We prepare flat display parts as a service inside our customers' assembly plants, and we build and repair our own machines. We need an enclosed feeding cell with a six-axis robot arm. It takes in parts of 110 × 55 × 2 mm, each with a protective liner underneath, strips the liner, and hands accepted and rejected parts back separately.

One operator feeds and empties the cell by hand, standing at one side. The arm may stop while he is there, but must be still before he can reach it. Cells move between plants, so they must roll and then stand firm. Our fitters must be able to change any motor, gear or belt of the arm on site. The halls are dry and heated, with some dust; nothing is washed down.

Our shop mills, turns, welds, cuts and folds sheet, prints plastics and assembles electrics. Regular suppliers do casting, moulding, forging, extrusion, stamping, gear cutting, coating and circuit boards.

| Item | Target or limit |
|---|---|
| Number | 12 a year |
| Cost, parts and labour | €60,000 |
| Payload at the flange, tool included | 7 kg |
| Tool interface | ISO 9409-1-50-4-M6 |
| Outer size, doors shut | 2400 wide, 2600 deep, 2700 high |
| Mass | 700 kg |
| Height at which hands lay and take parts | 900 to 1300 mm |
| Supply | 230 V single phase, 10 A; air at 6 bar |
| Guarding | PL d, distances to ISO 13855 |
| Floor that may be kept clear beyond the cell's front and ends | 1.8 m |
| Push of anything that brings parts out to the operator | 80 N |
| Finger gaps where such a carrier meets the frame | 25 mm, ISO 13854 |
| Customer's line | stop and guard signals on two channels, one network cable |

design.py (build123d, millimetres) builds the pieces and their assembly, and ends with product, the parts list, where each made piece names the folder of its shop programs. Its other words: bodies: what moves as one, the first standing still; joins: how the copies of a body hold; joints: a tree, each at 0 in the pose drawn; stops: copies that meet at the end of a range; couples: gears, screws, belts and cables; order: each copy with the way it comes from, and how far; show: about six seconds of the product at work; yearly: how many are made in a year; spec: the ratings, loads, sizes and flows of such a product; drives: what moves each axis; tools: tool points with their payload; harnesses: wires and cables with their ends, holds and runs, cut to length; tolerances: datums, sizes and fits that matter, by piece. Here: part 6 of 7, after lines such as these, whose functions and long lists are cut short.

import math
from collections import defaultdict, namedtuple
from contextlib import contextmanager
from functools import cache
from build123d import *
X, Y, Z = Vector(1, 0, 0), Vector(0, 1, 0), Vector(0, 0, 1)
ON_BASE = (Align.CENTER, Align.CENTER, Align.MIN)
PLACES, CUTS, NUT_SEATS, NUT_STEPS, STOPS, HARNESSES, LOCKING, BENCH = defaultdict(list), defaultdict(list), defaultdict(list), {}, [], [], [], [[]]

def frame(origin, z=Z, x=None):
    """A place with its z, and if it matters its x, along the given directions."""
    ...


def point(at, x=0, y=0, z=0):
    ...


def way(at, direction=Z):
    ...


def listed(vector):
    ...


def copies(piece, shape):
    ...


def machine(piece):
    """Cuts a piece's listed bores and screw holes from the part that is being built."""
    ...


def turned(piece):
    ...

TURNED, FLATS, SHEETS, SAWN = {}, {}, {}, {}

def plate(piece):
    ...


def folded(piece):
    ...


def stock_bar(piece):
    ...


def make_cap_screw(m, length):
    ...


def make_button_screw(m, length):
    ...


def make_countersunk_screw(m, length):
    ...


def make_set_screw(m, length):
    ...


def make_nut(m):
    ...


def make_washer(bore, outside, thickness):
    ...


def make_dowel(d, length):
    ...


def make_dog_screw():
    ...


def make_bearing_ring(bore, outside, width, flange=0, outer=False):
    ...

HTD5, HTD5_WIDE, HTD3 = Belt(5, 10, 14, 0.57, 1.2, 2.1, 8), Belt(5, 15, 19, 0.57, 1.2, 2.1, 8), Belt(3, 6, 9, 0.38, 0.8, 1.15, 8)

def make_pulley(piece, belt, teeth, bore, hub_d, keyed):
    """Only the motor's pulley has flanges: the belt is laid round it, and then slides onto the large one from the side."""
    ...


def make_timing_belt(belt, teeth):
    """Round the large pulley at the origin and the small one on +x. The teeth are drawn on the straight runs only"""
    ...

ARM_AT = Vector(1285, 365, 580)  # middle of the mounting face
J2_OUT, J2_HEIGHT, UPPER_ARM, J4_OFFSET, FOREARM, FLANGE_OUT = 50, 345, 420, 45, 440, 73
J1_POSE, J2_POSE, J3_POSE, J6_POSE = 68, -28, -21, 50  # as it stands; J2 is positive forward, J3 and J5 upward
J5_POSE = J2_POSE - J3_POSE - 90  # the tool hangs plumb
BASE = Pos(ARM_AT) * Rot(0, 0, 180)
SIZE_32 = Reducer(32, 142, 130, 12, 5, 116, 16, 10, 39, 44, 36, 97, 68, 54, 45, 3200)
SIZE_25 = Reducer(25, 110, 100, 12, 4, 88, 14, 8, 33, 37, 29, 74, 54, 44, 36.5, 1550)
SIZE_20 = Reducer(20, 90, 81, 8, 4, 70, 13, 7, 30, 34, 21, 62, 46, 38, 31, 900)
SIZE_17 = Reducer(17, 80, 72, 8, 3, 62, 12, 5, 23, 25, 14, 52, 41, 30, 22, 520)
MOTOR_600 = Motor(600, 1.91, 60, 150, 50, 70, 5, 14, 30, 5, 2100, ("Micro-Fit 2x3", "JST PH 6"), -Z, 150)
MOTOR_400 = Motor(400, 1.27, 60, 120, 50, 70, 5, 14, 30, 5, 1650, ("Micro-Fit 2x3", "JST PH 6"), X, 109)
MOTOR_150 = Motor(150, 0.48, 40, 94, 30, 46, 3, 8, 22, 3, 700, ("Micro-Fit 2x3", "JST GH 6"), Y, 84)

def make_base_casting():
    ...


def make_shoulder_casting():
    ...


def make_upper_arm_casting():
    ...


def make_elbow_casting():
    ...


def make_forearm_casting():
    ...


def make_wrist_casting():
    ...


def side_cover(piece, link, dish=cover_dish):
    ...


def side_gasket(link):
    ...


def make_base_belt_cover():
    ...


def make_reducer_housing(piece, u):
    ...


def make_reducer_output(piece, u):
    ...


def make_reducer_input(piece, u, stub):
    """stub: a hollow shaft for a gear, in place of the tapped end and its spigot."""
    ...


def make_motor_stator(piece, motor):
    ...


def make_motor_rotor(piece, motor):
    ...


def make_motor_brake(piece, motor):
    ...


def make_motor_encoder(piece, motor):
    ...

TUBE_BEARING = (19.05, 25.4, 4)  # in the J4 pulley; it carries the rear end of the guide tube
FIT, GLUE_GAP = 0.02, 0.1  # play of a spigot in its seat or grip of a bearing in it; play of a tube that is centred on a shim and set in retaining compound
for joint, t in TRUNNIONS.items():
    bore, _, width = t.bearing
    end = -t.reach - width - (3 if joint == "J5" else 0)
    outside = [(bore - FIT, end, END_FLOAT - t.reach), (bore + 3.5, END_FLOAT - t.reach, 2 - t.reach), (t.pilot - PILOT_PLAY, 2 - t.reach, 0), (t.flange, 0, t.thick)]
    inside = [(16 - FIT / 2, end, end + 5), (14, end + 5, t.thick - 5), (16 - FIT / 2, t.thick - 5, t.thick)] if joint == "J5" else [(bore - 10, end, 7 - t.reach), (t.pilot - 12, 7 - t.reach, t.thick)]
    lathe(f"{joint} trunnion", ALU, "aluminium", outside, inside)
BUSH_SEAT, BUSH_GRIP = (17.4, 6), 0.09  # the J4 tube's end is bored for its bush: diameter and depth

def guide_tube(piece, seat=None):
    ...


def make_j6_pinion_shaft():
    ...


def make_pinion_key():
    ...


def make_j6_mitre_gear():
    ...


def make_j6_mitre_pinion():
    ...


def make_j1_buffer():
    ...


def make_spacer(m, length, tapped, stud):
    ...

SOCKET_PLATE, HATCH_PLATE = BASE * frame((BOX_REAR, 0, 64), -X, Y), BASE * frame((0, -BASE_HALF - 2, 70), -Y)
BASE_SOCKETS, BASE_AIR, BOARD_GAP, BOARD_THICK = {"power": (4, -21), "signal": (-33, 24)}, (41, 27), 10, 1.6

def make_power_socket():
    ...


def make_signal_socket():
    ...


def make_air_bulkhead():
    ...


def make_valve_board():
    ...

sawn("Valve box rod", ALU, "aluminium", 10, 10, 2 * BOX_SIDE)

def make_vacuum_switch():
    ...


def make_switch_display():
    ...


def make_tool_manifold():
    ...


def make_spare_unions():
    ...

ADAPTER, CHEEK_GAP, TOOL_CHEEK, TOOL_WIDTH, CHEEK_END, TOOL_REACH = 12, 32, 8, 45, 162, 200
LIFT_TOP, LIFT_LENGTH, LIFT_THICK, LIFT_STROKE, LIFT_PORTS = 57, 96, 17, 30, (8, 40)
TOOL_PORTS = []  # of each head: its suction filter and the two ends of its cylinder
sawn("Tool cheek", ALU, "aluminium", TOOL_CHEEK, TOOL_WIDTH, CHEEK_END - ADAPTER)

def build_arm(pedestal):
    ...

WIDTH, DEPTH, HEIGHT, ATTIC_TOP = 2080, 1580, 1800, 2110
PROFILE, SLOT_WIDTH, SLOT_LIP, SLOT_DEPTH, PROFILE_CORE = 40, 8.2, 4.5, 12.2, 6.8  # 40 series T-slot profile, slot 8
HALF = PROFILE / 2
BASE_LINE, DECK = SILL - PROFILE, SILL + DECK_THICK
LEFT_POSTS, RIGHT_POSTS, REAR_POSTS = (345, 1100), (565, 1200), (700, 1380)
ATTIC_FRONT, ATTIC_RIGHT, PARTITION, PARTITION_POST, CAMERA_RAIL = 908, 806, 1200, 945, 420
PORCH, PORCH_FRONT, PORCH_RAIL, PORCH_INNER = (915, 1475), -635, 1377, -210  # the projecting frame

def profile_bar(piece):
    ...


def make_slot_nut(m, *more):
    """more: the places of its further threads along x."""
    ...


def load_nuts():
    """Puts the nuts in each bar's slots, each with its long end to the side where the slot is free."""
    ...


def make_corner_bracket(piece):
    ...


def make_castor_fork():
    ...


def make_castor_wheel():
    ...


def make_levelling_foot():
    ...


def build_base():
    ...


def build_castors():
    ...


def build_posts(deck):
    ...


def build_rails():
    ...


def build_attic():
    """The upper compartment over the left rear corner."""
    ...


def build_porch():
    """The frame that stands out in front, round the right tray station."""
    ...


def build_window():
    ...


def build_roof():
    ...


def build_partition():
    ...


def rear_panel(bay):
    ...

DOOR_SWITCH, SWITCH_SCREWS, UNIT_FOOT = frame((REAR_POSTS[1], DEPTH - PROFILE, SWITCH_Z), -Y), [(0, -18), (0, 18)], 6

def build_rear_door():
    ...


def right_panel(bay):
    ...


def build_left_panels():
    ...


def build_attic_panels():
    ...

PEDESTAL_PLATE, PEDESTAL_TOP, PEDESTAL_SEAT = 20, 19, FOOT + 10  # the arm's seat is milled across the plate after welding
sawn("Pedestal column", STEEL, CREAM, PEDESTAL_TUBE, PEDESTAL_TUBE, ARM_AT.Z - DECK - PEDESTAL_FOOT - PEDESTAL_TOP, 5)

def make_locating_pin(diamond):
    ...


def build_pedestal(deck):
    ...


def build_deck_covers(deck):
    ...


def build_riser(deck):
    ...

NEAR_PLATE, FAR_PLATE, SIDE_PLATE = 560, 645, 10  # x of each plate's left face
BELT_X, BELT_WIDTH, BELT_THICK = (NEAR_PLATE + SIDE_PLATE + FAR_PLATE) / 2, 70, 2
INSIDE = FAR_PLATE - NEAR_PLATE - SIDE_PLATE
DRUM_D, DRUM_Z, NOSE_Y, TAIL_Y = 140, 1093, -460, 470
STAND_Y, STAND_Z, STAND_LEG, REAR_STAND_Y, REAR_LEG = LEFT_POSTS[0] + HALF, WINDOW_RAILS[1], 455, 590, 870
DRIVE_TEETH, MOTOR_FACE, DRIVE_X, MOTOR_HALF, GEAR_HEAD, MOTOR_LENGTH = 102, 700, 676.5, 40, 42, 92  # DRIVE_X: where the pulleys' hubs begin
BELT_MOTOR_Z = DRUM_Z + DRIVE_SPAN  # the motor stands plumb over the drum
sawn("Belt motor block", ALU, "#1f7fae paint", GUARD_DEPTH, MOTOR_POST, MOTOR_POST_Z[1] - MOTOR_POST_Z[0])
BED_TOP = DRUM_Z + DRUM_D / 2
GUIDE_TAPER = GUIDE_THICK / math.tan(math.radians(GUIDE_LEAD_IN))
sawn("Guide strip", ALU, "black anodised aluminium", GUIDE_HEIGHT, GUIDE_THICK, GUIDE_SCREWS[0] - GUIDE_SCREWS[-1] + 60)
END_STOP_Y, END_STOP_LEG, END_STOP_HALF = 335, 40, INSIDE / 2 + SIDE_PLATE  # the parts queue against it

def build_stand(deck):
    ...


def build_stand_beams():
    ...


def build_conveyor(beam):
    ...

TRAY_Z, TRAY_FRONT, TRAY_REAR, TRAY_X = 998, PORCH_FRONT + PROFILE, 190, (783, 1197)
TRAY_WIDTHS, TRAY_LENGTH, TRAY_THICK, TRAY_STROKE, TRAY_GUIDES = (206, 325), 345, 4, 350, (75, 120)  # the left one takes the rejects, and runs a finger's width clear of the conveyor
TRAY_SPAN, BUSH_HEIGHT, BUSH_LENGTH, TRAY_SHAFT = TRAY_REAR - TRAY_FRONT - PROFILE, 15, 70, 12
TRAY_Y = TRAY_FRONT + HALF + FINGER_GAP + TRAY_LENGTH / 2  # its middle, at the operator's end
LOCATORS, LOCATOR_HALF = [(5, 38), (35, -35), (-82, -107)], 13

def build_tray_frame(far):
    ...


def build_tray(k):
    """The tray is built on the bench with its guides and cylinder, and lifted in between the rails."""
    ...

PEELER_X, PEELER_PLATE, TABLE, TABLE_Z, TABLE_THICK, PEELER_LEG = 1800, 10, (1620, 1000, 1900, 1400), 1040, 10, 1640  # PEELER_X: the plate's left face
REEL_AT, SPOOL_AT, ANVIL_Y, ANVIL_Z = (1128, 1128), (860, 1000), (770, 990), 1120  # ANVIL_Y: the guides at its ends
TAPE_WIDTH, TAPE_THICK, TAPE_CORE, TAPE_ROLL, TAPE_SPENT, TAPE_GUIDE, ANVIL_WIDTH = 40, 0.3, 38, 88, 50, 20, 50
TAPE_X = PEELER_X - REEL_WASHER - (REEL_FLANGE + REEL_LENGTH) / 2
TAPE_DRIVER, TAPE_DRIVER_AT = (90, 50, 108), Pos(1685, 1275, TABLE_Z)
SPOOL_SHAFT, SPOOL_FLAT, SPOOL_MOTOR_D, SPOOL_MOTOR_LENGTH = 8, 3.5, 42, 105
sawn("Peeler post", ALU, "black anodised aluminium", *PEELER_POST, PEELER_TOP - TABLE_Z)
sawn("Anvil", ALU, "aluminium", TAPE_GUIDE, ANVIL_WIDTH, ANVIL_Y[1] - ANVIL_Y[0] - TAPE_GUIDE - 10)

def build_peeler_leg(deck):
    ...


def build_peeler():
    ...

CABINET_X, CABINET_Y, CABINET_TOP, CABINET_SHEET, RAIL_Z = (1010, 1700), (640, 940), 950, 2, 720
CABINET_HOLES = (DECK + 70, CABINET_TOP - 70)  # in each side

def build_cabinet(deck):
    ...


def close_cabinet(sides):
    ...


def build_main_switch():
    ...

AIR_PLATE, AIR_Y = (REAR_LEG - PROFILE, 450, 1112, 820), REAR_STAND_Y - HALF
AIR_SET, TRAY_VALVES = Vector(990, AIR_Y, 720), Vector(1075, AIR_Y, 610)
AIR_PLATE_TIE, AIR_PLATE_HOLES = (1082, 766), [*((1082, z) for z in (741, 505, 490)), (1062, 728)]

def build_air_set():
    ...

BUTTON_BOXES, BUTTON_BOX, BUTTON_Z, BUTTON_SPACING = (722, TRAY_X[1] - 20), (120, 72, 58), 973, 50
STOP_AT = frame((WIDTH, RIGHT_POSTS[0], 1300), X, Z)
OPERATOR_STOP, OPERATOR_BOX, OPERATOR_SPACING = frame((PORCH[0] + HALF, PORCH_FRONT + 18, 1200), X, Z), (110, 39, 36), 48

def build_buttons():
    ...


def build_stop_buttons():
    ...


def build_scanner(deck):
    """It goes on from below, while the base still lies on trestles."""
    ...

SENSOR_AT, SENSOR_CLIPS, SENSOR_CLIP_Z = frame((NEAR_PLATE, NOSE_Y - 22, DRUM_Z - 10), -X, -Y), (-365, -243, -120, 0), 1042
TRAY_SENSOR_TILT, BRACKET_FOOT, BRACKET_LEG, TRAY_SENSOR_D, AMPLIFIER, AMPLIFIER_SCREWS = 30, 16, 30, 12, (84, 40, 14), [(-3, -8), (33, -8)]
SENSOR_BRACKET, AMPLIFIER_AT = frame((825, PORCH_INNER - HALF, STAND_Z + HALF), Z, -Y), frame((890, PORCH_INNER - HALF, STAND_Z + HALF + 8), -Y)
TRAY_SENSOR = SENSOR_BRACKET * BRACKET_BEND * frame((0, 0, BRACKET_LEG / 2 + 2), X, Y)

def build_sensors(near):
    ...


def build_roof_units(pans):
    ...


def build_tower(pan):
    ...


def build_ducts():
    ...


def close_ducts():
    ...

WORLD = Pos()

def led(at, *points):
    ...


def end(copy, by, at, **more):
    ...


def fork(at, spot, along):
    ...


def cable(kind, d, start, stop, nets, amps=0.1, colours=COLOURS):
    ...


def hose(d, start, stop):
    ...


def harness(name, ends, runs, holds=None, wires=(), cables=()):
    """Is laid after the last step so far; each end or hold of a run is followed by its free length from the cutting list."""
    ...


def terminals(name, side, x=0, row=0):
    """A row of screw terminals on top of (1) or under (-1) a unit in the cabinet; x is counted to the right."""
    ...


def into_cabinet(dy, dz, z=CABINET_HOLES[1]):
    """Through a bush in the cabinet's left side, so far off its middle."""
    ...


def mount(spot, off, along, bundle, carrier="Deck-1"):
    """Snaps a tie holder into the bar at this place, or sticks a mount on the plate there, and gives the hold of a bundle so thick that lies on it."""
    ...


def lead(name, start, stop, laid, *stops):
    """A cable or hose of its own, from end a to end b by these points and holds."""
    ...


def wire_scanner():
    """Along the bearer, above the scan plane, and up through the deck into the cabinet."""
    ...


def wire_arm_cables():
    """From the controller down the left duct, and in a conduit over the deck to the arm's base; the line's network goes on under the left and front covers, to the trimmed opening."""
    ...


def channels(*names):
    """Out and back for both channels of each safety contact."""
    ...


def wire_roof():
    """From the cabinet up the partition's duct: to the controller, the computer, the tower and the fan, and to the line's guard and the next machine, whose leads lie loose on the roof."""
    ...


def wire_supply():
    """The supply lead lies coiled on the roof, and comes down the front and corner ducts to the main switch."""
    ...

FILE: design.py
def wire_stations():
    leg, post = STAND_Y + HALF, WIDTH - PROFILE
    lead("Belt motor cable", end("Gear motor body-1", "lead", frame((MOTOR_FACE + MOTOR_LENGTH - 23, TAIL_Y + MOTOR_HALF + 2, BELT_MOTOR_Z + 10), Y)), terminals("Belt inverter", -1),
         cable("4x0.75 screened cable", 7.5, "a", "b", ["U", "V", "W", "PE"], 0.7, ("brown", "black", "grey", "green-yellow")), (752, 570, 1275), (690, 580, 1290), (630, 520, 1290), (540, 430, 1255), (470, 372, 1185),
         mount((420, STAND_Y, STAND_Z + PROFILE), Z, -X, 7.5), (345, 385, 1160), (340, 410, 1080), (410, 398, 980), mount((STAND_LEG - HALF, leg, 880), Y, -Z, 7.5), mount((STAND_LEG - HALF, leg, 400), Y, -Z, 7.5),
         (450, 440, 270), (520, 600, 225), mount((660, 720, DECK), Z, X, 7.5), (860, 770, 235), *into_cabinet(-8, 8, CABINET_HOLES[0]), (1190, 760, 330), (1282, 700, 520))
    lead("Stop cable", end("Stop box-1", "lead", STOP_AT * frame((-36, 0, 28), -X)), terminals("Safety controller", -1, 20), cable("4x0.5 cable", 5.5, "a", "b", channels("WALL_STOP")),
         (2108, 555, 1150), (2095, 522, 1000), (2068, 515, 860), (2035, 525, 770), mount((post, RIGHT_POSTS[0], 680), -X, -Z, 5.5), mount((post, RIGHT_POSTS[0], 420), -X, -Z, 5.5), (1950, 680, 280),
         *((x, sum(CABINET_Y) / 2, CABINET_HOLES[0]) for x in (CABINET_X[1] + 30, CABINET_X[1] - 30)), (1540, 770, 340), (1460, 710, 560))
    lead("Tray sensor lead", end("Tray sensor-1", "lead", TRAY_SENSOR * frame((0, 0, -36), -Z)), end("Sensor amplifier-1", "lead", AMPLIFIER_AT * frame((-32, -AMPLIFIER[1] / 2, 7), -Y)),
         cable("3x0.14 cable", 3, "a", "b", ["BEAM", "ECHO", "0V"], 0.02), (830, -182, 1190), (838, -176, 1150), (846, -190, 1106), (856, -225, 1100))
    under, rail = TRAY_Z - HALF, PORCH[0]
    ends = {"amplifier": end("Sensor amplifier-1", "lead", AMPLIFIER_AT * frame((32, -AMPLIFIER[1] / 2, 7), -Y)), "tray empty": terminals("Logic controller", -1, -45, 1),
            "sensor": end("Nose sensor-1", "lead", SENSOR_AT * frame((-13, 0, 5), -X)), "valves": end("Tray manifold-1", "lead", frame(TRAY_VALVES + Vector(0, 12, -45), -Z)),
            "dump": end("Air service unit-1", "lead", frame(AIR_SET + Vector(-26, 24, -55), -Z)), "air on": terminals("Safety controller", -1, -15, 1),
            "stop": end("Operator stop box-1", "lead", OPERATOR_STOP * frame((-OPERATOR_BOX[0] / 2, 0, 20), -X)), "stopped": terminals("Safety controller", -1, -15)}
    holds = {"post": mount((rail + HALF, PORCH_FRONT, 1060), X, -Z, 5.6), "front": mount((rail, -470, under), -Z, Y, 9.5), "rear": mount((rail, 60, under), -Z, Y, 9.5), "corner": fork(WORLD, (rail, 290, under - 17), Y),
             "leg": mount((REAR_LEG + PROFILE, REAR_STAND_Y, 860), X, -Z, 12), "foot": mount((REAR_LEG + PROFILE, REAR_STAND_Y, 430), X, -Z, 14),
             "cabinet": fork(WORLD, (1470, 740, 480), (0.3, -0.2, 1)), **{f"clip {k}": {"by": f"Cable clip-{k}", **fork(WORLD, (NEAR_PLATE - 3.5, y, SENSOR_CLIP_Z), Y)} for k, y in enumerate(SENSOR_CLIPS, 1)}}
    runs = [["sensor", "clip 1", "clip 2", "clip 3", "clip 4", *led(WORLD, (552, 190, 1035), (570, 270, 995), (760, 250, 965)), "corner"],
            {"via": ["front", "rear", "corner", *led(WORLD, (rail + 6, 500, 955)), "leg", "foot", *led(WORLD, (925, 660, 290), (945, 775, 250), *into_cabinet(8, -6, CABINET_HOLES[0]), (1330, 790, 290)), "cabinet"], "cover": "sleeve"},
            ["valves", *led(WORLD, (1060, 590, 510), (960, 595, 500)), "foot"], ["dump", *led(WORLD, (950, 594, 560)), "foot"], ["cabinet", *led(WORLD, (1425, 690, 560)), "air on"],
            ["stop", "post", *led(WORLD, (rail + 29, PORCH_FRONT + 2, 985), (rail + 24, -600, 945), (rail + 8, -535, 958)), "front"], ["cabinet", *led(WORLD, (1428, 712, 560)), "stopped"],
            ["amplifier", *led(WORLD, (932, -232, 1075), (948, -205, 1010), (940, -140, 962), (920, -30, 962)), "rear"], ["cabinet", "tray empty"]]
    units = {"sensor": (3.5, ["+24V", "0V", "BELT_RUN"]), "valves": (5, ["0V", "LEFT_PUSH", "LEFT_PULL", "RIGHT_PUSH", "RIGHT_PULL"])}
    for k, (side, box, x) in enumerate(zip(("LEFT", "RIGHT"), BUTTON_BOXES, TRAY_X), 1):
        s = 1 if k == 1 else -1
        ends[f"buttons {k}"] = end(f"Button box-{k}", "screw", frame((box, TRAY_FRONT - HALF - 3, BUTTON_Z - 12), Y), pitch=3.5, fitted_in_place=True)
        ends[f"reeds {k}"] = end(f"Rodless cylinder-{k}", "lead", frame((x + 14 * s, TRAY_REAR - 50, TRAY_Z - 5), X * s))
        runs += [[f"buttons {k}", *led(WORLD, (box + 20 * s, -565, 950), (rail - 40 * s, -530, 955)), "front"], [f"reeds {k}", *led(WORLD, (x + 70 * s, 145, 962), (rail - 30 * s, 220, 958)), "corner"]]
        units.update({f"buttons {k}": (4, ["+24V", f"{side}_START", f"{side}_CALL"]), f"reeds {k}": (3.5, ["+24V", f"{side}_OUT", f"{side}_IN"])})
    cables = [cable("3x0.25 cable", 4, "dump", "air on", ["AIR_ON", "0V", "AIR_IS_OFF"]), cable("6x0.25 cable", 5.6, "stop", "stopped", [*channels("STOP"), "RESET", "RESET_BACK"]),
              cable("3x0.25 cable", 3.5, "amplifier", "tray empty", ["+24V", "0V", "LEFT_EMPTY"])]
    for k, (name, (d, nets)) in enumerate(units.items()):
        ends[f"logic {k + 1}"] = terminals("Logic controller", -1, 22 * k - 55)
        runs.append(["cabinet", f"logic {k + 1}"])
        cables.append(cable(f"{len(nets)}x0.25 cable", d, name, f"logic {k + 1}", nets))
    harness("Stations", ends, runs, holds, cables=cables)


def wire_peeler():
    """From the cabinet's right side up the peeler's leg to the tape driver and on to its motor, with a branch to the rear door's switch."""
    face, (y, z) = PEELER_LEG - HALF, SPOOL_AT
    ends = {name: end("Tape driver-1", "lead", TAPE_DRIVER_AT * frame((-TAPE_DRIVER[0] / 2, across, 22), -X)) for name, across in (("driver in", 14), ("driver run", 0), ("driver out", -14))}
    ends.update({"motor": end("Spool motor-1", "lead", frame((PEELER_X + PEELER_PLATE + SPOOL_MOTOR_LENGTH, y, z), X)), "door": end("Door switch-1", "lead", DOOR_SWITCH * frame((16, 0, 7), X)),
                 "run": terminals("Logic controller", -1, 0, 1), "tape on": terminals("Safety controller", -1, 0, 2), "door shut": terminals("Safety controller", -1, 20, 1)})
    holds = {"top": mount((face, PARTITION, 900), -X, -Z, 9), "foot": mount((face, PARTITION, 380), -X, -Z, 9), "table": mount((1860, 1080, TABLE_Z - TABLE_THICK), -Z, -Y, 4.5, "Peeler table-1"),
             "cabinet": fork(WORLD, (1530, 785, 470), (-0.3, -0.2, 1))}
    runs = [[name, *led(WORLD, (1600, ends[name]["at"][1] - 5, 1050), (1596, 1225, 975)), "top"] for name in ("driver in", "driver run", "driver out")]
    runs += [["motor", *led(WORLD, (1945, 890, 1002), (1915, 975, 1012)), "table", *led(WORLD, (1820, 1140, 1000), (1700, 1150, 965), (1615, 1160, 950)), "top"], ["top", "foot"],
             ["door", *led(WORLD, (1460, 1510, 435), (1560, 1330, 470), (1606, 1215, 440)), "foot"],
             {"via": ["foot", *led(WORLD, (1625, 1130, 260), (1730, 980, 235), (1775, 850, 242), *((x, sum(CABINET_Y) / 2 + 10, CABINET_HOLES[0] - 9) for x in (CABINET_X[1] + 25, CABINET_X[1] - 25)), (1575, 800, 330)), "cabinet"], "cover": "sleeve"},
             ["cabinet", "run"], ["cabinet", *led(WORLD, (1455, 750, 580)), "tape on"], ["cabinet", *led(WORLD, (1470, 725, 590)), "door shut"]]
    harness("Peeler", ends, runs, holds, cables=[cable("2x0.5 cable", 4.8, "driver in", "tape on", ["TAPE_24V", "0V"], 0.5), cable("2x0.25 cable", 4, "driver run", "run", ["TAPE_RUN", "0V"], 0.01),
                                                 cable("2x0.5 cable", 4.8, "driver out", "motor", ["SPOOL_A", "SPOOL_B"], 0.5), cable("4x0.25 cable", 4.5, "door", "door shut", channels("DOOR"))])


def pipe_air():
    def pipe(name, d, start, stop, *stops):
        lead(name, start, stop, hose(d, "a", "b"), *stops)

    def service(x, y, out):
        return end("Air service unit-1", "fitting", frame(AIR_SET + Vector(x, y, 0), out))

    low = DECK + 5
    pipe("Air supply", 8, service(-24, 48, Y), {"by": "open", "at": [2020, 190, low], "out": [-0.6, 0.8, 0]},
         (966, 675, 690), (975, 720, 450), (980, 870, 330), (990, 940, 215), (1080, 1000, low), (1700, 990, low), (1850, 750, low), (1860, 420, low + 40), (1950, 300, low + 25))
    pipe("Valve hose", 6, service(45, 13, X), end("Tray manifold-1", "fitting", frame(TRAY_VALVES + Vector(10, 12, 45))), (1072, 583, 710))
    pipe("Arm hose", 6, service(45, 35, X), end("Air bulkhead-1", "fitting", SOCKET_PLATE * Pos(*BASE_AIR, 17)), (1200, 622, 700), (1400, 622, 480), (1560, 545, 450), (1605, 430, 520), (1590, 360, 585), (1545, 326, 615))
    lane, (tie_x, tie_z) = 990, AIR_PLATE_TIE
    holds = {"plate": mount((tie_x, AIR_Y, tie_z), Y, Z, 9.6, "Air plate-1"), "rail": mount((lane, TRAY_REAR, TRAY_Z - HALF), -Z, -Y, 9.6)}
    ends, runs = {}, [{"via": ["plate", *led(WORLD, (tie_x - 8, AIR_Y - 5, 850), (lane + 30, 450, 915), (lane, 290, 962)), "rail"], "cover": "ties"}]
    for k, (x, y) in enumerate([(x, y) for x in TRAY_X for y in (TRAY_FRONT + PROFILE, TRAY_REAR - PROFILE)], 1):
        z = TRAY_VALVES.Z + 55 - 22 * k
        ends[f"valve {k}"] = end("Tray manifold-1", "fitting", frame((TRAY_VALVES.X + 48, AIR_Y + 12, z), X))
        ends[f"port {k}"] = end(f"Rodless cylinder-{(k + 1) // 2}", "fitting", frame((x, y, TRAY_Z - 14), -Z))
        under = [(lane + (x - lane) / 12, 0, 945), (lane + (x - lane) / 3, y + 120, 940)] if y < 0 else [(lane + (x - lane) / 5, 105, 945)]
        runs += [[f"valve {k}", *led(WORLD, (1140 + 7 * k, 584, z + 25), (1118 + 4 * k, 586, 705)), "plate"], ["rail", *led(WORLD, *under, (x + (lane - x) / 12, y, 940)), f"port {k}"]]
    harness("Tray hoses", ends, runs, holds, cables=[hose(4, f"valve {k}", f"port {k}") for k in range(1, 5)])


# The cutting list: free lengths, in the order of the runs
FREE_LENGTHS = {
    "Arm": [65, 38, 50, 37, 130, 135, 60, 115, 85, 60, 355, 110, 275, 190, 390, 37, 385, 95, 110, 48, 110, 69, 32, 36, 85, 45, 49, 85, 75, 80, 85, 105, 90, 85, 38, 60, 85, 33, 55, 85],
    "Valve leads": [190], "Vacuum switch lead 1": [90], "Vacuum switch hose 1": [180], "Vacuum switch lead 2": [70], "Vacuum switch hose 2": [190],
    "Tool hoses": [536, 59, 170, 56, 150, 59, 180, 59, 170, 56, 150, 59, 180],
    "Cabinet": [90, 100, 105, 80, 85, 80, 85, 53, 85, 75, 70, 75, 75, 75, 58, 50, 120, 65, 95, 75, 59, 75, 200, 245], "Earth straps": [215, 345, 350], "Scanner cable": [170, 165, 395, 600],
    "Arm cables": [245, 260, 515, 1300, 300, 269, 425, 1020, 515, 660, 440, 305, 510, 385, 330, 700],
    "Roof": [555, 500, 470, 335, 540, 680, 1119, 530, 445, 305, 180, 175, 120, 190, 220, 180, 565, 2705, 320, 135, 215, 530, 300, 755], "Patch lead": [210], "Pendant cable": [4000],
    "Camera cable": [470, 505, 140], "Supply lead": [3600, 360, 920, 135, 610, 370, 140], "Feed cable": [220, 480, 870], "Belt motor cable": [550, 410, 495, 540, 935],
    "Stop cable": [645, 270, 1055], "Tray sensor lead": [200],
    "Stations": [120, 125, 125, 122, 670, 550, 225, 375, 445, 950, 270, 265, 220, 105, 275, 210, 440, 220, 300, 235, 370, 355, 210, 215, 225, 235, 250, 265],
    "Peeler": [245, 240, 230, 255, 400, 540, 505, 895, 250, 270, 245], "Air supply": [2375], "Valve hose": [105], "Arm hose": [1055],
    "Tray hoses": [520, 180, 870, 210, 315, 240, 810, 270, 315],
}


# ================================================================ Ways in
# What is fitted behind bars or panels is first brought round them: its further moves, from its place outward
DETOURS = [
    ([-X * 150], ["Button screw M5x12 with thread lock-131", "Button screw M5x12 with thread lock-134", "Button screw M5x12 with thread lock-137",
        "Button screw M5x12 with thread lock-139", "Tray side rail-1"]),
    ([-X * 60], ["Button screw M8x16-5", "Button screw M8x16-6", "Button screw M8x16-32", "Button screw M8x16-33", "Button screw M8x16-36", "Button screw M8x16-37",
        "Button screw M8x16-42", "Button screw M8x16-43", "Button screw M8x16-66", "Button screw M8x16-67", "Button screw M8x16-68", "Button screw M8x16-69", "Tray side rail-2",
        "Button screw M5x12 with thread lock-54", "Button screw M5x12 with thread lock-56", "Button screw M5x12 with thread lock-70", "Roof duct-1", "Partition duct-1"]),
    ([-Y * 60], ["Button screw M8x16-3", "Button screw M8x16-4", "Button screw M8x16-7", "Button screw M8x16-8", "Button screw M8x16-28", "Button screw M8x16-29",
        "Button screw M8x16-30", "Button screw M8x16-31", "Button screw M8x16-34", "Button screw M8x16-35", "Button screw M8x16-44", "Button screw M8x16-45", "@stand leg",
        "Cap screw M8x20-27", "Cap screw M8x45-92", "Button screw M5x12 with thread lock-72", "Front duct-1", "Button screw M5x12 with thread lock-89",
        "Button screw M5x12 with thread lock-92", "Rear cable cover-1", "Front duct lid-1", "Sensor amplifier-1", "Button screw M5x16-20", "Slot tie holder-18", "Slot tie holder-19"]),
    ([-Z * 60], ["Button screw M5x16-5", "Button screw M5x12 with thread lock-26", "Button screw M5x12 with thread lock-29", "Button screw M5x12 with thread lock-32",
        "Button screw M5x12 with thread lock-35", "Button screw M5x12 with thread lock-38", "Button screw M5x12 with thread lock-41", "Button screw M5x12 with thread lock-44",
        "Button screw M5x12 with thread lock-47", "Button screw M5x12 with thread lock-62", "Button screw M5x12 with thread lock-64", "Button screw M6x12-27", "Button screw M6x12-29",
        "Button screw M4x10-9", "Button screw M5x12 with thread lock-77", "Button screw M5x12 with thread lock-78"]),
    ([Y * 60], ["Button screw M8x16-26", "Button screw M8x16-27", "Button screw M8x16-60", "Button screw M8x16-61"]),
    ([Y * 300], ["Button screw M6x8-1"]),
    ([X * 60], ["Button screw M8x16-1", "Button screw M8x16-2", "Button screw M8x16-24", "Button screw M8x16-25", "Button screw M8x16-62", "Button screw M8x16-63",
        "Button screw M8x16-64", "Button screw M8x16-65", "@drive drum", "Button screw M5x12 with thread lock-74", "Roof duct lid-1", "Button screw M5x12 with thread lock-111",
        "Button screw M5x12 with thread lock-115", "Button screw M5x12 with thread lock-118"]),
    ([X * 150], ["Button screw M5x12 with thread lock-105", "Button screw M5x12 with thread lock-107", "Button screw M5x12 with thread lock-121",
        "Button screw M5x12 with thread lock-123"]),
    ([Z * 150], ["Button screw M6x8-30"]),
    ([X * 60, -Y * 450], ["Button screw M5x12 with thread lock-125"]),
    ([-Y * 450], ["Button screw M5x12 with thread lock-128"]),
]


def with_detours(steps):
    further = {copy: moves for moves, names in DETOURS for copy in names}
    return [{"put": entry["put"], "path": [listed(move) for move in (Vector(entry["from"]) * entry["travel"], *further[entry["put"][0]])]}
            if "put" in entry and entry["put"][0] in further else entry for entry in steps]


# ================================================================ Assembly
deck = build_base()
build_posts(deck)
build_peeler_leg(deck)
build_castors()
build_scanner(deck)
build_arm(build_pedestal(deck))
cabinet_sides = build_cabinet(deck)
wire_scanner()
build_riser(deck)
build_rails()
build_peeler()
build_partition()
build_attic()
build_porch()
build_window()
build_stand(deck)
near_plate, far_plate = build_conveyor(build_stand_beams())
build_air_set()
build_tray_frame(far_plate)
build_tray(0)
build_tray(1)
build_buttons()
build_sensors(near_plate)
roof_pans = build_roof()
attic_pan = build_attic_panels()
build_roof_units(roof_pans)
build_tower(attic_pan)
build_ducts()
build_main_switch()
right_panel(2)
rear_panel(2)
build_rear_door()
wire_arm_cables()
wire_roof()
wire_supply()
build_stop_buttons()
wire_stations()
wire_peeler()
pipe_air()
build_deck_covers(deck)
close_ducts()
close_cabinet(cabinet_sides)
build_left_panels()
rear_panel(0)
right_panel(1)
right_panel(0)
load_nuts()


def over(x, y, z, turn=0):
    """The arm's joints, from its pose as drawn, that hold the raised cups at this place with the tool plumb: the two heads lie along x or are turned from there."""
    tool = Pos(x, y, z) * Rot(0, 0, turn) * Rot(180, 0, 0)
    wrist = point(tool, z=-TOOL_REACH - FLANGE_OUT) - ARM_AT
    reach, rise = math.hypot(wrist.X, wrist.Y) - J2_OUT, wrist.Z - J2_HEIGHT
    span, fore = math.hypot(reach, rise), math.hypot(FOREARM, J4_OFFSET)
    j1 = math.degrees(math.atan2(-wrist.Y, -wrist.X))
    j2 = 90 - math.degrees(math.atan2(rise, reach) + math.acos((UPPER_ARM ** 2 + span ** 2 - fore ** 2) / (2 * UPPER_ARM * span)))
    j3 = math.degrees(math.acos((UPPER_ARM ** 2 + fore ** 2 - span ** 2) / (2 * UPPER_ARM * fore)) - math.atan2(J4_OFFSET, FOREARM)) - 90
    forearm = BASE * Rot(0, 0, j1) * Rot(0, j2 - j3, 0)
    down = way(forearm.inverse() * tool)
    j4, j5 = math.degrees(math.atan2(down.Y, -down.Z)), -math.degrees(math.acos(down.X))
    heads = way((forearm * Rot(j4, 0, 0) * Rot(0, -j5, 0) * frame((0, 0, 0), X, Y)).inverse() * tool, X)
    angles = (j1 - J1_POSE, j2 - J2_POSE, j3 - J3_POSE, j4, j5 - J5_POSE, math.degrees(math.atan2(heads.Y, heads.X)) - J6_POSE)
    return {f"J{k}": round(angle, 1) for k, angle in enumerate(angles, 1)}


# The operator lays flat parts, 110 x 55 x 2, on the belt behind the nose plate, and steps back out of the scanner's field. The belt carries them on until they queue against the end stop, where the camera finds them.
# The heads dip between the guide strips and pick the first two. The arm swings round to the peeler, presses them on its tape and lifts them off their liners, and the tape moves on.
# It tilts them up to the camera, lays the good one on the right tray and the reject on the left one, and both trays run out to the operator.
PART_LENGTH, PART_WIDTH, PART_THICK, CUP_PRESS, PUT_PLAY = 110, 55, 2, 1.5, 0.5
TAPE_MARGIN, TAPE_STEP, BEAM_MARGIN = 1, -720, 10  # TAPE_STEP: the spool's turn in each cycle, which winds both liners off the anvil
TRAY_TOP = TRAY_Z + BUSH_HEIGHT + TRAY_THICK
BEAM_SPOT = point(TRAY_SENSOR, z=(TRAY_TOP + PART_THICK - TRAY_SENSOR.position.Z) / way(TRAY_SENSOR).Z)
REJECT_Y = BEAM_SPOT.Y + TRAY_STROKE - BEAM_MARGIN + PART_LENGTH  # the reject, on the front head, lies so that it runs out into the tray sensor's beam
PUT_Y = TRAY_Y + TRAY_STROKE + LOCATORS[1][1] - LOCATOR_HALF - PUT_PLAY - PART_WIDTH / 2  # the good part lies along the front of the middle locator

PICK_Y = END_STOP_Y - PART_LENGTH
PEEL_X = TAPE_X + TAPE_WIDTH / 2 - TAPE_MARGIN - PART_WIDTH / 2  # the liners overhang the tape on its open side only, and so pass the spool's flange
PICK_Z, PEEL_Z, PUT_Z = (z + PART_THICK + LIFT_STROKE - CUP_PRESS for z in (BED_TOP + BELT_THICK, ANVIL_Z + TAPE_THICK, TRAY_TOP))
PICK, OVER_BELT = (over(BELT_X, PICK_Y, PICK_Z + lift, -90) for lift in (0, 12))
PEEL, OVER_TAPE = (over(PEEL_X, sum(ANVIL_Y) / 2, PEEL_Z + lift, -90) for lift in (0, 30))
PUT, REJECT = over(TRAY_X[1], PUT_Y, PUT_Z), over(BEAM_SPOT.X, REJECT_Y, PUT_Z, 90)
WAIT, CLEAR_OF_BELT, SWING = over(1000, 120, 1240), over(760, PICK_Y, 1260, -90), over(930, 320, 1240, -90)

DOWN, UP = {"head 1": LIFT_STROKE, "head 2": LIFT_STROKE}, {"head 1": 0, "head 2": 0}
SHOW = [({**CLEAR_OF_BELT, "belt": -240, "right tray": TRAY_STROKE, "left tray": TRAY_STROKE}, 1.2), (OVER_BELT, 0.4), ({**PICK, **DOWN}, 0.3), ({**OVER_BELT, **UP}, 0.3), (CLEAR_OF_BELT, 0.4),
        (SWING, 0.4), (OVER_TAPE, 1.1), ({**PEEL, **DOWN}, 0.3), ({**OVER_TAPE, **UP}, 0.3), ({**SWING, "tape": round(0.4 * TAPE_STEP)}, 1.1), ({**WAIT, "J4": 45, "J5": 15, "tape": round(0.65 * TAPE_STEP)}, 0.7),
        ({**PUT, "tape": TAPE_STEP}, 0.9), ({"head 1": LIFT_STROKE}, 0.2), ({**WAIT, **UP}, 0.6), (REJECT, 0.7), ({"head 2": LIFT_STROKE}, 0.2), ({**WAIT, **UP}, 0.7), ({"right tray": 0, "left tray": 0}, 1.2)]
# From each cup through the gallery of its head to the hose
SUCTION = [{"of": "air", "bar": 0.8, "in": listed(point(cup, z=16)), "out": listed(point(TOOL_PORTS[k // 2 * 3][1], z=-3)), "bore": 1.5} for k, cup in enumerate(PLACES["Suction cup"])]
# Where a fit is held closer than the lathe's usual scatter
TOLERANCES = {"Drive drum": {"features": [{"at": [10, 0, INSIDE / 2], "size": "H6"}]}, "Drive shaft": {"features": [{"at": [10 + FIT, 0, INSIDE / 2], "size": "js6"}]},
              "Nose axle": {"features": [{"at": [10, 0, INSIDE / 2], "size": "js6"}]}}


def make_base_rear_rail():
    return profile_bar("Base rear rail")


def make_base_left_rail():
    return profile_bar("Base left rail")


def make_base_right_rail():
    return profile_bar("Base right rail")


def make_base_front_rail():
    return profile_bar("Base front rail")


def make_base_bearer():
    return profile_bar("Base bearer")


def make_deck():
    return plate("Deck")


def make_left_front_post():
    return profile_bar("Left front post")


def make_right_front_post():
    return profile_bar("Right front post")


def make_right_rear_post():
    return profile_bar("Right rear post")


def make_left_rear_post():
    return profile_bar("Left rear post")


def make_left_wide_post():
    return profile_bar("Left wide post")


def make_left_duct_post():
    return profile_bar("Left duct post")


def make_right_middle_post():
    return profile_bar("Right middle post")


def make_right_partition_post():
    return profile_bar("Right partition post")


def make_rear_post():
    return profile_bar("Rear post")


def make_partition_post():
    return profile_bar("Partition post")


def make_left_castor_plate():
    return plate("Left castor plate")


def make_right_castor_plate():
    return plate("Right castor plate")


def make_pedestal_foot():
    return plate("Pedestal foot")


def make_pedestal_column():
    return stock_bar("Pedestal column")


def make_pedestal_top():
    with BuildPart() as top:
        add(plate("Pedestal top"))
        with Locations((0, 0, PEDESTAL_TOP)):
            Box(2 * PEDESTAL_SEAT, PEDESTAL_SEAT, PEDESTAL_PLATE, align=ON_BASE, mode=Mode.SUBTRACT)
    return top.part


def make_base_floor_plate():
    return plate("Base floor plate")


def make_j1_motor_plate():
    return plate("J1 motor plate")


def make_j1_guide_tube():
    return guide_tube("J1 guide tube")


def make_j2_trunnion():
    return turned("J2 trunnion")


def make_j2_motor_plate():
    return plate("J2 motor plate")


def make_j3_trunnion():
    return turned("J3 trunnion")


def make_j3_motor_plate():
    return plate("J3 motor plate")


def make_j4_input_shaft():
    return turned("J4 input shaft")


def make_wrist_motor_plate():
    return plate("Wrist motor plate")


def make_j4_hub():
    return turned("J4 hub")


def make_j4_guide_tube():
    return guide_tube("J4 guide tube", BUSH_SEAT)


def make_j5_trunnion():
    return turned("J5 trunnion")


def make_j6_guide_tube():
    return guide_tube("J6 guide tube")


def make_tool_flange():
    return turned("Tool flange")


def make_socket_plate():
    return plate("Socket plate")


def make_valve_box_tray():
    return folded("Valve box tray")


def make_valve_box_rod():
    return stock_bar("Valve box rod")


def make_centring_ring():
    return turned("Centring ring")


def make_tool_adapter():
    return plate("Tool adapter")


def make_tool_cheek():
    return stock_bar("Tool cheek")


def make_hatch_plate():
    return plate("Hatch plate")


def make_shoulder_gasket():
    return side_gasket("Shoulder")


def make_shoulder_cover():
    return side_cover("Shoulder cover", "Shoulder")


def make_upper_arm_gasket():
    return side_gasket("Upper arm")


def make_upper_arm_cover():
    return side_cover("Upper arm cover", "Upper arm")


def make_forearm_gasket():
    return side_gasket("Forearm")


def make_valve_box_lid():
    return folded("Valve box lid")


def make_cabinet_body():
    return folded("Cabinet body")


def make_cabinet_side():
    return folded("Cabinet side")


def make_riser_foot():
    return plate("Riser foot")


def make_cable_riser():
    return folded("Cable riser")


def make_left_front_rail():
    return profile_bar("Left front rail")


def make_left_middle_rail():
    return profile_bar("Left middle rail")


def make_left_rear_rail():
    return profile_bar("Left rear rail")


def make_right_rail():
    return profile_bar("Right rail")


def make_roof_front_rail():
    return profile_bar("Roof front rail")


def make_roof_rear_rail():
    return profile_bar("Roof rear rail")


def make_roof_left_rail():
    return profile_bar("Roof left rail")


def make_roof_right_rail():
    return profile_bar("Roof right rail")


def make_roof_camera_rail():
    return profile_bar("Roof camera rail")


def make_roof_attic_rail():
    return profile_bar("Roof attic rail")


def make_roof_partition_rail():
    return profile_bar("Roof partition rail")


def make_reel_post():
    return profile_bar("Reel post")


def make_partition_lower_panel():
    return folded("Partition lower panel")


def make_partition_upper_panel():
    return folded("Partition upper panel")


def make_attic_cross_rail():
    return profile_bar("Attic cross rail")


def make_attic_side_rail():
    return profile_bar("Attic side rail")


def make_porch_bottom_rail():
    return profile_bar("Porch bottom rail")


def make_porch_top_rail():
    return profile_bar("Porch top rail")


def make_porch_middle_rail():
    return profile_bar("Porch middle rail")


def make_porch_head_rail():
    return profile_bar("Porch head rail")


def make_window_rail():
    return profile_bar("Window rail")


def make_window_pane():
    return plate("Window pane")


def make_window_post():
    return profile_bar("Window post")


def make_stand_foot():
    return plate("Stand foot")


def make_stand_leg():
    return profile_bar("Stand leg")


def make_rear_stand_foot():
    return plate("Rear stand foot")


def make_rear_stand_leg():
    return profile_bar("Rear stand leg")


def make_stand_tie():
    return profile_bar("Stand tie")


def make_stand_rail():
    return profile_bar("Stand rail")


def make_joining_plate():
    return plate("Joining plate")


def make_near_side_plate():
    return plate("Near side plate")


def make_guide_strip():
    height, thick, length, _ = SAWN["Guide strip"]
    with BuildPart() as strip:
        with BuildSketch(Plane.YZ):
            Polygon((-thick / 2, 0), (thick / 2, GUIDE_TAPER), (thick / 2, length - GUIDE_TAPER), (-thick / 2, length), align=None)
        extrude(amount=height / 2, both=True)
        machine("Guide strip")
    return strip.part


def make_slider_bed():
    return folded("Slider bed")


def make_bed_spacer():
    return turned("Bed spacer")


def make_drive_drum():
    return turned("Drive drum")


def make_nose_drum():
    return turned("Nose drum")


def make_nose_axle():
    return turned("Nose axle")


def make_axle_sleeve():
    return turned("Axle sleeve")


def make_far_side_plate():
    return plate("Far side plate")


def make_rear_stand_beam():
    return profile_bar("Rear stand beam")


def make_nose_plate():
    return folded("Nose plate")


def make_edge_channel():
    return folded("Edge channel")


def make_belt_motor_block():
    return stock_bar("Belt motor block")


def make_belt_motor_plate():
    return plate("Belt motor plate")


def make_drive_guard_lid():
    return plate("Drive guard lid")


def make_air_plate():
    return plate("Air plate")


def make_tray_front_rail():
    return profile_bar("Tray front rail")


def make_tray_rear_rail():
    return profile_bar("Tray rear rail")


def make_porch_long_hanger():
    return profile_bar("Porch long hanger")


def make_conveyor_arm():
    return profile_bar("Conveyor arm")


def make_porch_short_hanger():
    return profile_bar("Porch short hanger")


def make_left_tray():
    return plate("Left tray")


def make_right_tray():
    return plate("Right tray")


def make_locator():
    return plate("Locator")


def make_tray_hood():
    return folded("Tray hood")


def make_button_box_plate():
    return plate("Button box plate")


def make_camera_hanger():
    return profile_bar("Camera hanger")


def make_camera_plate():
    return plate("Camera plate")


def make_reel_hub():
    return turned("Reel hub")


def make_reel_cap():
    return turned("Reel cap")


def make_roof_front_panel():
    return folded("Roof front panel")


def make_roof_middle_panel():
    return folded("Roof middle panel")


def make_roof_attic_panel():
    return folded("Roof attic panel")


def make_roof_rear_panel():
    return folded("Roof rear panel")


def make_attic_side_panel():
    return folded("Attic side panel")


def make_attic_rear_panel():
    return folded("Attic rear panel")


def make_attic_roof_panel():
    return folded("Attic roof panel")


def make_roof_cover():
    return folded("Roof cover")


def make_roof_cover_end():
    return folded("Roof cover end")


def make_right_rear_panel():
    return folded("Right rear panel")


def make_rear_panel():
    return folded("Rear panel")


def make_front_cable_cover():
    return folded("Front cable cover")


def make_middle_cable_cover():
    return folded("Middle cable cover")


def make_left_cable_cover():
    return folded("Left cable cover")


def make_rear_cable_cover():
    return folded("Rear cable cover")


def make_cabinet_door():
    return plate("Cabinet door")


def make_left_front_panel():
    return folded("Left front panel")


def make_left_lower_panel():
    return folded("Left lower panel")


def make_left_upper_panel():
    return folded("Left upper panel")


def make_left_tall_panel():
    return folded("Left tall panel")


def make_left_small_panel():
    return folded("Left small panel")


def make_right_middle_panel():
    return folded("Right middle panel")


def make_right_front_panel():
    return folded("Right front panel")


def make_left_front_post_head():
    return profile_bar("Left front post head")


def make_splice_plate():
    return plate("Splice plate")


def make_j1_stop():
    return plate("J1 stop")


def make_j4_tube_bush():
    return turned("J4 tube bush")


def make_j6_tube_bush():
    return turned("J6 tube bush")


def make_end_stop():
    return folded("End stop")


def make_switch_plate():
    return plate("Switch plate")


def make_switch_cover():
    return folded("Switch cover")


def make_stop_plate():
    return plate("Stop plate")


def make_tool_tie():
    return plate("Tool tie")


def make_suction_bar():
    return plate("Suction bar")


def make_rear_door():
    return folded("Rear door")


def make_left_cover_end():
    return plate("Left cover end")


def make_peeler_table():
    return plate("Peeler table")


def make_peeler_plate():
    return plate("Peeler plate")


def make_peeler_post():
    return stock_bar("Peeler post")


def make_anvil():
    return stock_bar("Anvil")


def make_tape_guide():
    return turned("Tape guide")


def make_tape_spool():
    return turned("Tape spool")


def make_sensor_bracket():
    return folded("Sensor bracket")


def make_peeler_leg():
    return profile_bar("Peeler leg")


def make_peeler_beam():
    return profile_bar("Peeler beam")


def make_partition_rail():
    return profile_bar("Partition rail")


def make_attic_post():
    return profile_bar("Attic post")


def make_porch_post():
    return profile_bar("Porch post")


def make_short_beam():
    return profile_bar("Short beam")


def make_tray_side_rail():
    return profile_bar("Tray side rail")


if __name__ == "__main__":
    assembly = Compound(children=[
        *copies("Base rear rail", make_base_rear_rail()),  # Base rear rail
        *copies("Base left rail", make_base_left_rail()),  # Base left rail
        *copies("Base right rail", make_base_right_rail()),  # Base right rail
        *copies("Base front rail", make_base_front_rail()),  # Base front rail
        *copies("Corner bracket", make_corner_bracket("Corner bracket")),  # Corner bracket
        *copies("Large corner bracket", make_corner_bracket("Large corner bracket")),  # Large corner bracket
        *copies("Slot nut M8", make_slot_nut(8)),  # Slot nut M8
        *copies("Button screw M8x16", make_button_screw(8, 16)),  # Button screw M8x16
        *copies("Base bearer", make_base_bearer()),  # Base bearer
        *copies("Cap screw M8x45", make_cap_screw(8, 45)),  # Cap screw M8x45
        *copies("Deck", make_deck()),  # Deck
        *copies("Left front post", make_left_front_post()),  # Left front post
        *copies("Cap screw M8x90", make_cap_screw(8, 90)),  # Cap screw M8x90
        *copies("Left front post head", make_left_front_post_head()),  # Left front post head
        *copies("Splice plate", make_splice_plate()),  # Splice plate
        *copies("Right front post", make_right_front_post()),  # Right front post
        *copies("Right rear post", make_right_rear_post()),  # Right rear post
        *copies("Left rear post", make_left_rear_post()),  # Left rear post
        *copies("Left wide post", make_left_wide_post()),  # Left wide post
        *copies("Left duct post", make_left_duct_post()),  # Left duct post
        *copies("Right middle post", make_right_middle_post()),  # Right middle post
        *copies("Right partition post", make_right_partition_post()),  # Right partition post
        *copies("Rear post", make_rear_post()),  # Rear post
        *copies("Partition post", make_partition_post()),  # Partition post
        *copies("Left castor plate", make_left_castor_plate()),  # Left castor plate
        *copies("Castor fork", make_castor_fork()),  # Castor fork
        *copies("Castor wheel", make_castor_wheel()),  # Castor wheel
        *copies("Button screw M6x12", make_button_screw(6, 12)),  # Button screw M6x12
        *copies("Levelling foot", make_levelling_foot()),  # Levelling foot
        *copies("Nut M16", make_nut(16)),  # Nut M16
        *copies("Cap screw M8x20", make_cap_screw(8, 20)),  # Cap screw M8x20
        *copies("Right castor plate", make_right_castor_plate()),  # Right castor plate
        *copies("Pedestal foot", make_pedestal_foot()),  # Pedestal foot
        *copies("Pedestal column", make_pedestal_column()),  # Pedestal column
        *copies("Pedestal top", make_pedestal_top()),  # Pedestal top
        *copies("Round pin", make_locating_pin(diamond=False)),  # Round pin
        *copies("Diamond pin", make_locating_pin(diamond=True)),  # Diamond pin
        *copies("Washer M8", make_washer(8.4, 16, 1.6)),  # Washer M8
        *copies("Cap screw M8x35", make_cap_screw(8, 35)),  # Cap screw M8x35
        *copies("Base casting", make_base_casting()),  # Base casting
        *copies("Base floor plate", make_base_floor_plate()),  # Base floor plate
        *copies("Countersunk screw M3x8 with thread lock", make_countersunk_screw(3, 8)),  # Countersunk screw M3x8 with thread lock
        *copies("J1 reducer housing", make_reducer_housing("J1 reducer housing", SIZE_32)),  # J1 reducer housing
        *copies("J1 reducer output", make_reducer_output("J1 reducer output", SIZE_32)),  # J1 reducer output
        *copies("J1 reducer input", make_reducer_input("J1 reducer input", SIZE_32, 0)),  # J1 reducer input
        *copies("Reducer pulley 32", make_pulley("Reducer pulley 32", HTD5, 40, 36, 0, keyed=False)),  # Reducer pulley 32
        *copies("Cap screw M3x16 with thread lock", make_cap_screw(3, 16)),  # Cap screw M3x16 with thread lock
        *copies("Cap screw M5x20 with thread lock", make_cap_screw(5, 20)),  # Cap screw M5x20 with thread lock
        *copies("Motor 400 W stator", make_motor_stator("Motor 400 W stator", MOTOR_400)),  # Motor 400 W stator
        *copies("Motor 400 W rotor", make_motor_rotor("Motor 400 W rotor", MOTOR_400)),  # Motor 400 W rotor
        *copies("Motor 400 W brake", make_motor_brake("Motor 400 W brake", MOTOR_400)),  # Motor 400 W brake
        *copies("Motor 400 W encoder", make_motor_encoder("Motor 400 W encoder", MOTOR_400)),  # Motor 400 W encoder
        *copies("J1 motor plate", make_j1_motor_plate()),  # J1 motor plate
        *copies("Button screw M5x12 with thread lock", make_button_screw(5, 12)),  # Button screw M5x12 with thread lock
        *copies("Motor pulley 5M", make_pulley("Motor pulley 5M", HTD5, 32, 14, 30, keyed=True)),  # Motor pulley 5M
        *copies("Set screw M4x8 with thread lock", make_set_screw(4, 8)),  # Set screw M4x8 with thread lock
        *copies("Button screw M4x12 with thread lock", make_button_screw(4, 12)),  # Button screw M4x12 with thread lock
        *copies("J1 timing belt", make_timing_belt(HTD5, 88)),  # J1 timing belt
        *copies("Base belt cover", make_base_belt_cover()),  # Base belt cover
        *copies("Cap screw M3x10 with thread lock", make_cap_screw(3, 10)),  # Cap screw M3x10 with thread lock
        *copies("J1 stop", make_j1_stop()),  # J1 stop
        *copies("Cap screw M6x30 with thread lock", make_cap_screw(6, 30)),  # Cap screw M6x30 with thread lock
        *copies("Shoulder casting", make_shoulder_casting()),  # Shoulder casting
        *copies("Cap screw M10x16 with thread lock", make_cap_screw(10, 16)),  # Cap screw M10x16 with thread lock
        *copies("J1 buffer", make_j1_buffer()),  # J1 buffer
        *copies("J1 guide tube", make_j1_guide_tube()),  # J1 guide tube
        *copies("Spacer M3x6 with stud", make_spacer(3, 6, tapped=True, stud=True)),  # Spacer M3x6 with stud
        *copies("Upper arm casting", make_upper_arm_casting()),  # Upper arm casting
        *copies("J2 reducer housing", make_reducer_housing("J2 reducer housing", SIZE_32)),  # J2 reducer housing
        *copies("J2 reducer output", make_reducer_output("J2 reducer output", SIZE_32)),  # J2 reducer output
        *copies("J2 reducer input", make_reducer_input("J2 reducer input", SIZE_32, 0)),  # J2 reducer input
        *copies("Bearing 80x100 inner ring", make_bearing_ring(80, 100, 10, outer=False)),  # Bearing 80x100 inner ring
        *copies("Bearing 80x100 outer ring", make_bearing_ring(80, 100, 10, outer=True)),  # Bearing 80x100 outer ring
        *copies("J2 trunnion", make_j2_trunnion()),  # J2 trunnion
        *copies("Cap screw M4x12 with thread lock", make_cap_screw(4, 12)),  # Cap screw M4x12 with thread lock
        *copies("Motor 600 W stator", make_motor_stator("Motor 600 W stator", MOTOR_600)),  # Motor 600 W stator
        *copies("Motor 600 W rotor", make_motor_rotor("Motor 600 W rotor", MOTOR_600)),  # Motor 600 W rotor
        *copies("Motor 600 W brake", make_motor_brake("Motor 600 W brake", MOTOR_600)),  # Motor 600 W brake
        *copies("Motor 600 W encoder", make_motor_encoder("Motor 600 W encoder", MOTOR_600)),  # Motor 600 W encoder
        *copies("J2 motor plate", make_j2_motor_plate()),  # J2 motor plate
        *copies("J2 timing belt", make_timing_belt(HTD5, 90)),  # J2 timing belt
        *copies("Elbow casting", make_elbow_casting()),  # Elbow casting
        *copies("J3 reducer housing", make_reducer_housing("J3 reducer housing", SIZE_25)),  # J3 reducer housing
        *copies("J3 reducer output", make_reducer_output("J3 reducer output", SIZE_25)),  # J3 reducer output
        *copies("J3 reducer input", make_reducer_input("J3 reducer input", SIZE_25, 0)),  # J3 reducer input
        *copies("Reducer pulley 25", make_pulley("Reducer pulley 25", HTD5, 40, 29, 0, keyed=False)),  # Reducer pulley 25
        *copies("Cap screw M4x16 with thread lock", make_cap_screw(4, 16)),  # Cap screw M4x16 with thread lock
        *copies("Bearing 60x78 inner ring", make_bearing_ring(60, 78, 10, outer=False)),  # Bearing 60x78 inner ring
        *copies("Bearing 60x78 outer ring", make_bearing_ring(60, 78, 10, outer=True)),  # Bearing 60x78 outer ring
        *copies("J3 trunnion", make_j3_trunnion()),  # J3 trunnion
        *copies("J3 motor plate", make_j3_motor_plate()),  # J3 motor plate
        *copies("J3 timing belt", make_timing_belt(HTD5, 110)),  # J3 timing belt
        *copies("Bearing 25x37 inner ring", make_bearing_ring(25, 37, 7, outer=False)),  # Bearing 25x37 inner ring
        *copies("Bearing 25x37 outer ring", make_bearing_ring(25, 37, 7, outer=True)),  # Bearing 25x37 outer ring
        *copies("J4 reducer housing", make_reducer_housing("J4 reducer housing", SIZE_20)),  # J4 reducer housing
        *copies("J4 reducer output", make_reducer_output("J4 reducer output", SIZE_20)),  # J4 reducer output
        *copies("J4 reducer input", make_reducer_input("J4 reducer input", SIZE_20, 0)),  # J4 reducer input
        *copies("J4 input shaft", make_j4_input_shaft()),  # J4 input shaft
        *copies("J4 shaft pulley", make_pulley("J4 shaft pulley", HTD3, 40, 25, 34, keyed=False)),  # J4 shaft pulley
        *copies("Dog screw", make_dog_screw()),  # Dog screw
        *copies("Motor 150 W stator", make_motor_stator("Motor 150 W stator", MOTOR_150)),  # Motor 150 W stator
        *copies("Motor 150 W rotor", make_motor_rotor("Motor 150 W rotor", MOTOR_150)),  # Motor 150 W rotor
        *copies("Motor 150 W brake", make_motor_brake("Motor 150 W brake", MOTOR_150)),  # Motor 150 W brake
        *copies("Motor 150 W encoder", make_motor_encoder("Motor 150 W encoder", MOTOR_150)),  # Motor 150 W encoder
        *copies("Wrist motor plate", make_wrist_motor_plate()),  # Wrist motor plate
        *copies("Button screw M3x8 with thread lock", make_button_screw(3, 8)),  # Button screw M3x8 with thread lock
        *copies("Motor pulley 3M", make_pulley("Motor pulley 3M", HTD3, 32, 8, 18, keyed=True)),  # Motor pulley 3M
        *copies("Set screw M4x4 with thread lock", make_set_screw(4, 4)),  # Set screw M4x4 with thread lock
        *copies("Button screw M3x10 with thread lock", make_button_screw(3, 10)),  # Button screw M3x10 with thread lock
        *copies("J4 timing belt", make_timing_belt(HTD3, 72)),  # J4 timing belt
        *copies("J4 hub", make_j4_hub()),  # J4 hub
        *copies("Tie post M3x25 with stud", make_spacer(3, 25, tapped=False, stud=True)),  # Tie post M3x25 with stud
        *copies("J4 guide tube", make_j4_guide_tube()),  # J4 guide tube
        *copies("Bearing 19.05x25.4 inner ring", make_bearing_ring(*TUBE_BEARING, outer=False)),  # Bearing 19.05x25.4 inner ring
        *copies("Bearing 19.05x25.4 outer ring", make_bearing_ring(*TUBE_BEARING, outer=True)),  # Bearing 19.05x25.4 outer ring
        *copies("J4 tube bush", make_j4_tube_bush()),  # J4 tube bush
        *copies("Forearm casting", make_forearm_casting()),  # Forearm casting
        *copies("Cap screw M5x12 with thread lock", make_cap_screw(5, 12)),  # Cap screw M5x12 with thread lock
        *copies("Wrist casting", make_wrist_casting()),  # Wrist casting
        *copies("J5 reducer housing", make_reducer_housing("J5 reducer housing", SIZE_17)),  # J5 reducer housing
        *copies("J5 reducer output", make_reducer_output("J5 reducer output", SIZE_17)),  # J5 reducer output
        *copies("J5 reducer input", make_reducer_input("J5 reducer input", SIZE_17, 0)),  # J5 reducer input
        *copies("Reducer pulley 17", make_pulley("Reducer pulley 17", HTD3, 40, 14, 0, keyed=False)),  # Reducer pulley 17
        *copies("Cap screw M3x12 with thread lock", make_cap_screw(3, 12)),  # Cap screw M3x12 with thread lock
        *copies("Bearing 40x52 inner ring", make_bearing_ring(40, 52, 7, outer=False)),  # Bearing 40x52 inner ring
        *copies("Bearing 40x52 outer ring", make_bearing_ring(40, 52, 7, outer=True)),  # Bearing 40x52 outer ring
        *copies("J5 timing belt", make_timing_belt(HTD3, 120)),  # J5 timing belt
        *copies("J6 reducer housing", make_reducer_housing("J6 reducer housing", SIZE_17)),  # J6 reducer housing
        *copies("J6 reducer output", make_reducer_output("J6 reducer output", SIZE_17)),  # J6 reducer output
        *copies("J6 reducer input", make_reducer_input("J6 reducer input", SIZE_17, 46)),  # J6 reducer input
        *copies("J6 mitre gear", make_j6_mitre_gear()),  # J6 mitre gear
        *copies("J5 trunnion", make_j5_trunnion()),  # J5 trunnion
        *copies("Bearing 8x16 inner ring", make_bearing_ring(8, 16, 5, outer=False)),  # Bearing 8x16 inner ring
        *copies("Bearing 8x16 outer ring", make_bearing_ring(8, 16, 5, outer=True)),  # Bearing 8x16 outer ring
        *copies("J6 pinion shaft", make_j6_pinion_shaft()),  # J6 pinion shaft
        *copies("Pinion key", make_pinion_key()),  # Pinion key
        *copies("J6 mitre pinion", make_j6_mitre_pinion()),  # J6 mitre pinion
        *copies("J6 shaft pulley", make_pulley("J6 shaft pulley", HTD3, 40, 8, 18, keyed=True)),  # J6 shaft pulley
        *copies("J6 timing belt", make_timing_belt(HTD3, 156)),  # J6 timing belt
        *copies("J6 guide tube", make_j6_guide_tube()),  # J6 guide tube
        *copies("J6 tube bush", make_j6_tube_bush()),  # J6 tube bush
        *copies("Tool flange", make_tool_flange()),  # Tool flange
        *copies("Countersunk screw M3x16 with thread lock", make_countersunk_screw(3, 16)),  # Countersunk screw M3x16 with thread lock
        *copies("Socket plate", make_socket_plate()),  # Socket plate
        *copies("Power socket", make_power_socket()),  # Power socket
        *copies("Button screw M4x10 with thread lock", make_button_screw(4, 10)),  # Button screw M4x10 with thread lock
        *copies("Signal socket", make_signal_socket()),  # Signal socket
        *copies("Button screw M3x6 with thread lock", make_button_screw(3, 6)),  # Button screw M3x6 with thread lock
        *copies("Air bulkhead", make_air_bulkhead()),  # Air bulkhead
        *copies("Tie post M5x160", make_spacer(5, 160, tapped=False, stud=False)),  # Tie post M5x160
        *copies("Tie post M4x25 with stud", make_spacer(4, 25, tapped=False, stud=True)),  # Tie post M4x25 with stud
        *copies("Tie post M3x15 with stud", make_spacer(3, 15, tapped=False, stud=True)),  # Tie post M3x15 with stud
        *copies("Valve box tray", make_valve_box_tray()),  # Valve box tray
        *copies("Tool manifold", make_tool_manifold()),  # Tool manifold
        *copies("Valve board", make_valve_board()),  # Valve board
        *copies("Vacuum switch", make_vacuum_switch()),  # Vacuum switch
        *copies("Switch display", make_switch_display()),  # Switch display
        *copies("Spare unions", make_spare_unions()),  # Spare unions
        *copies("Valve box rod", make_valve_box_rod()),  # Valve box rod
        *copies("Ground pin 6x12", make_dowel(6, 12)),  # Ground pin 6x12
        *copies("Centring ring", make_centring_ring()),  # Centring ring
        *copies("Tool adapter", make_tool_adapter()),  # Tool adapter
        *copies("Tool cheek", make_tool_cheek()),  # Tool cheek
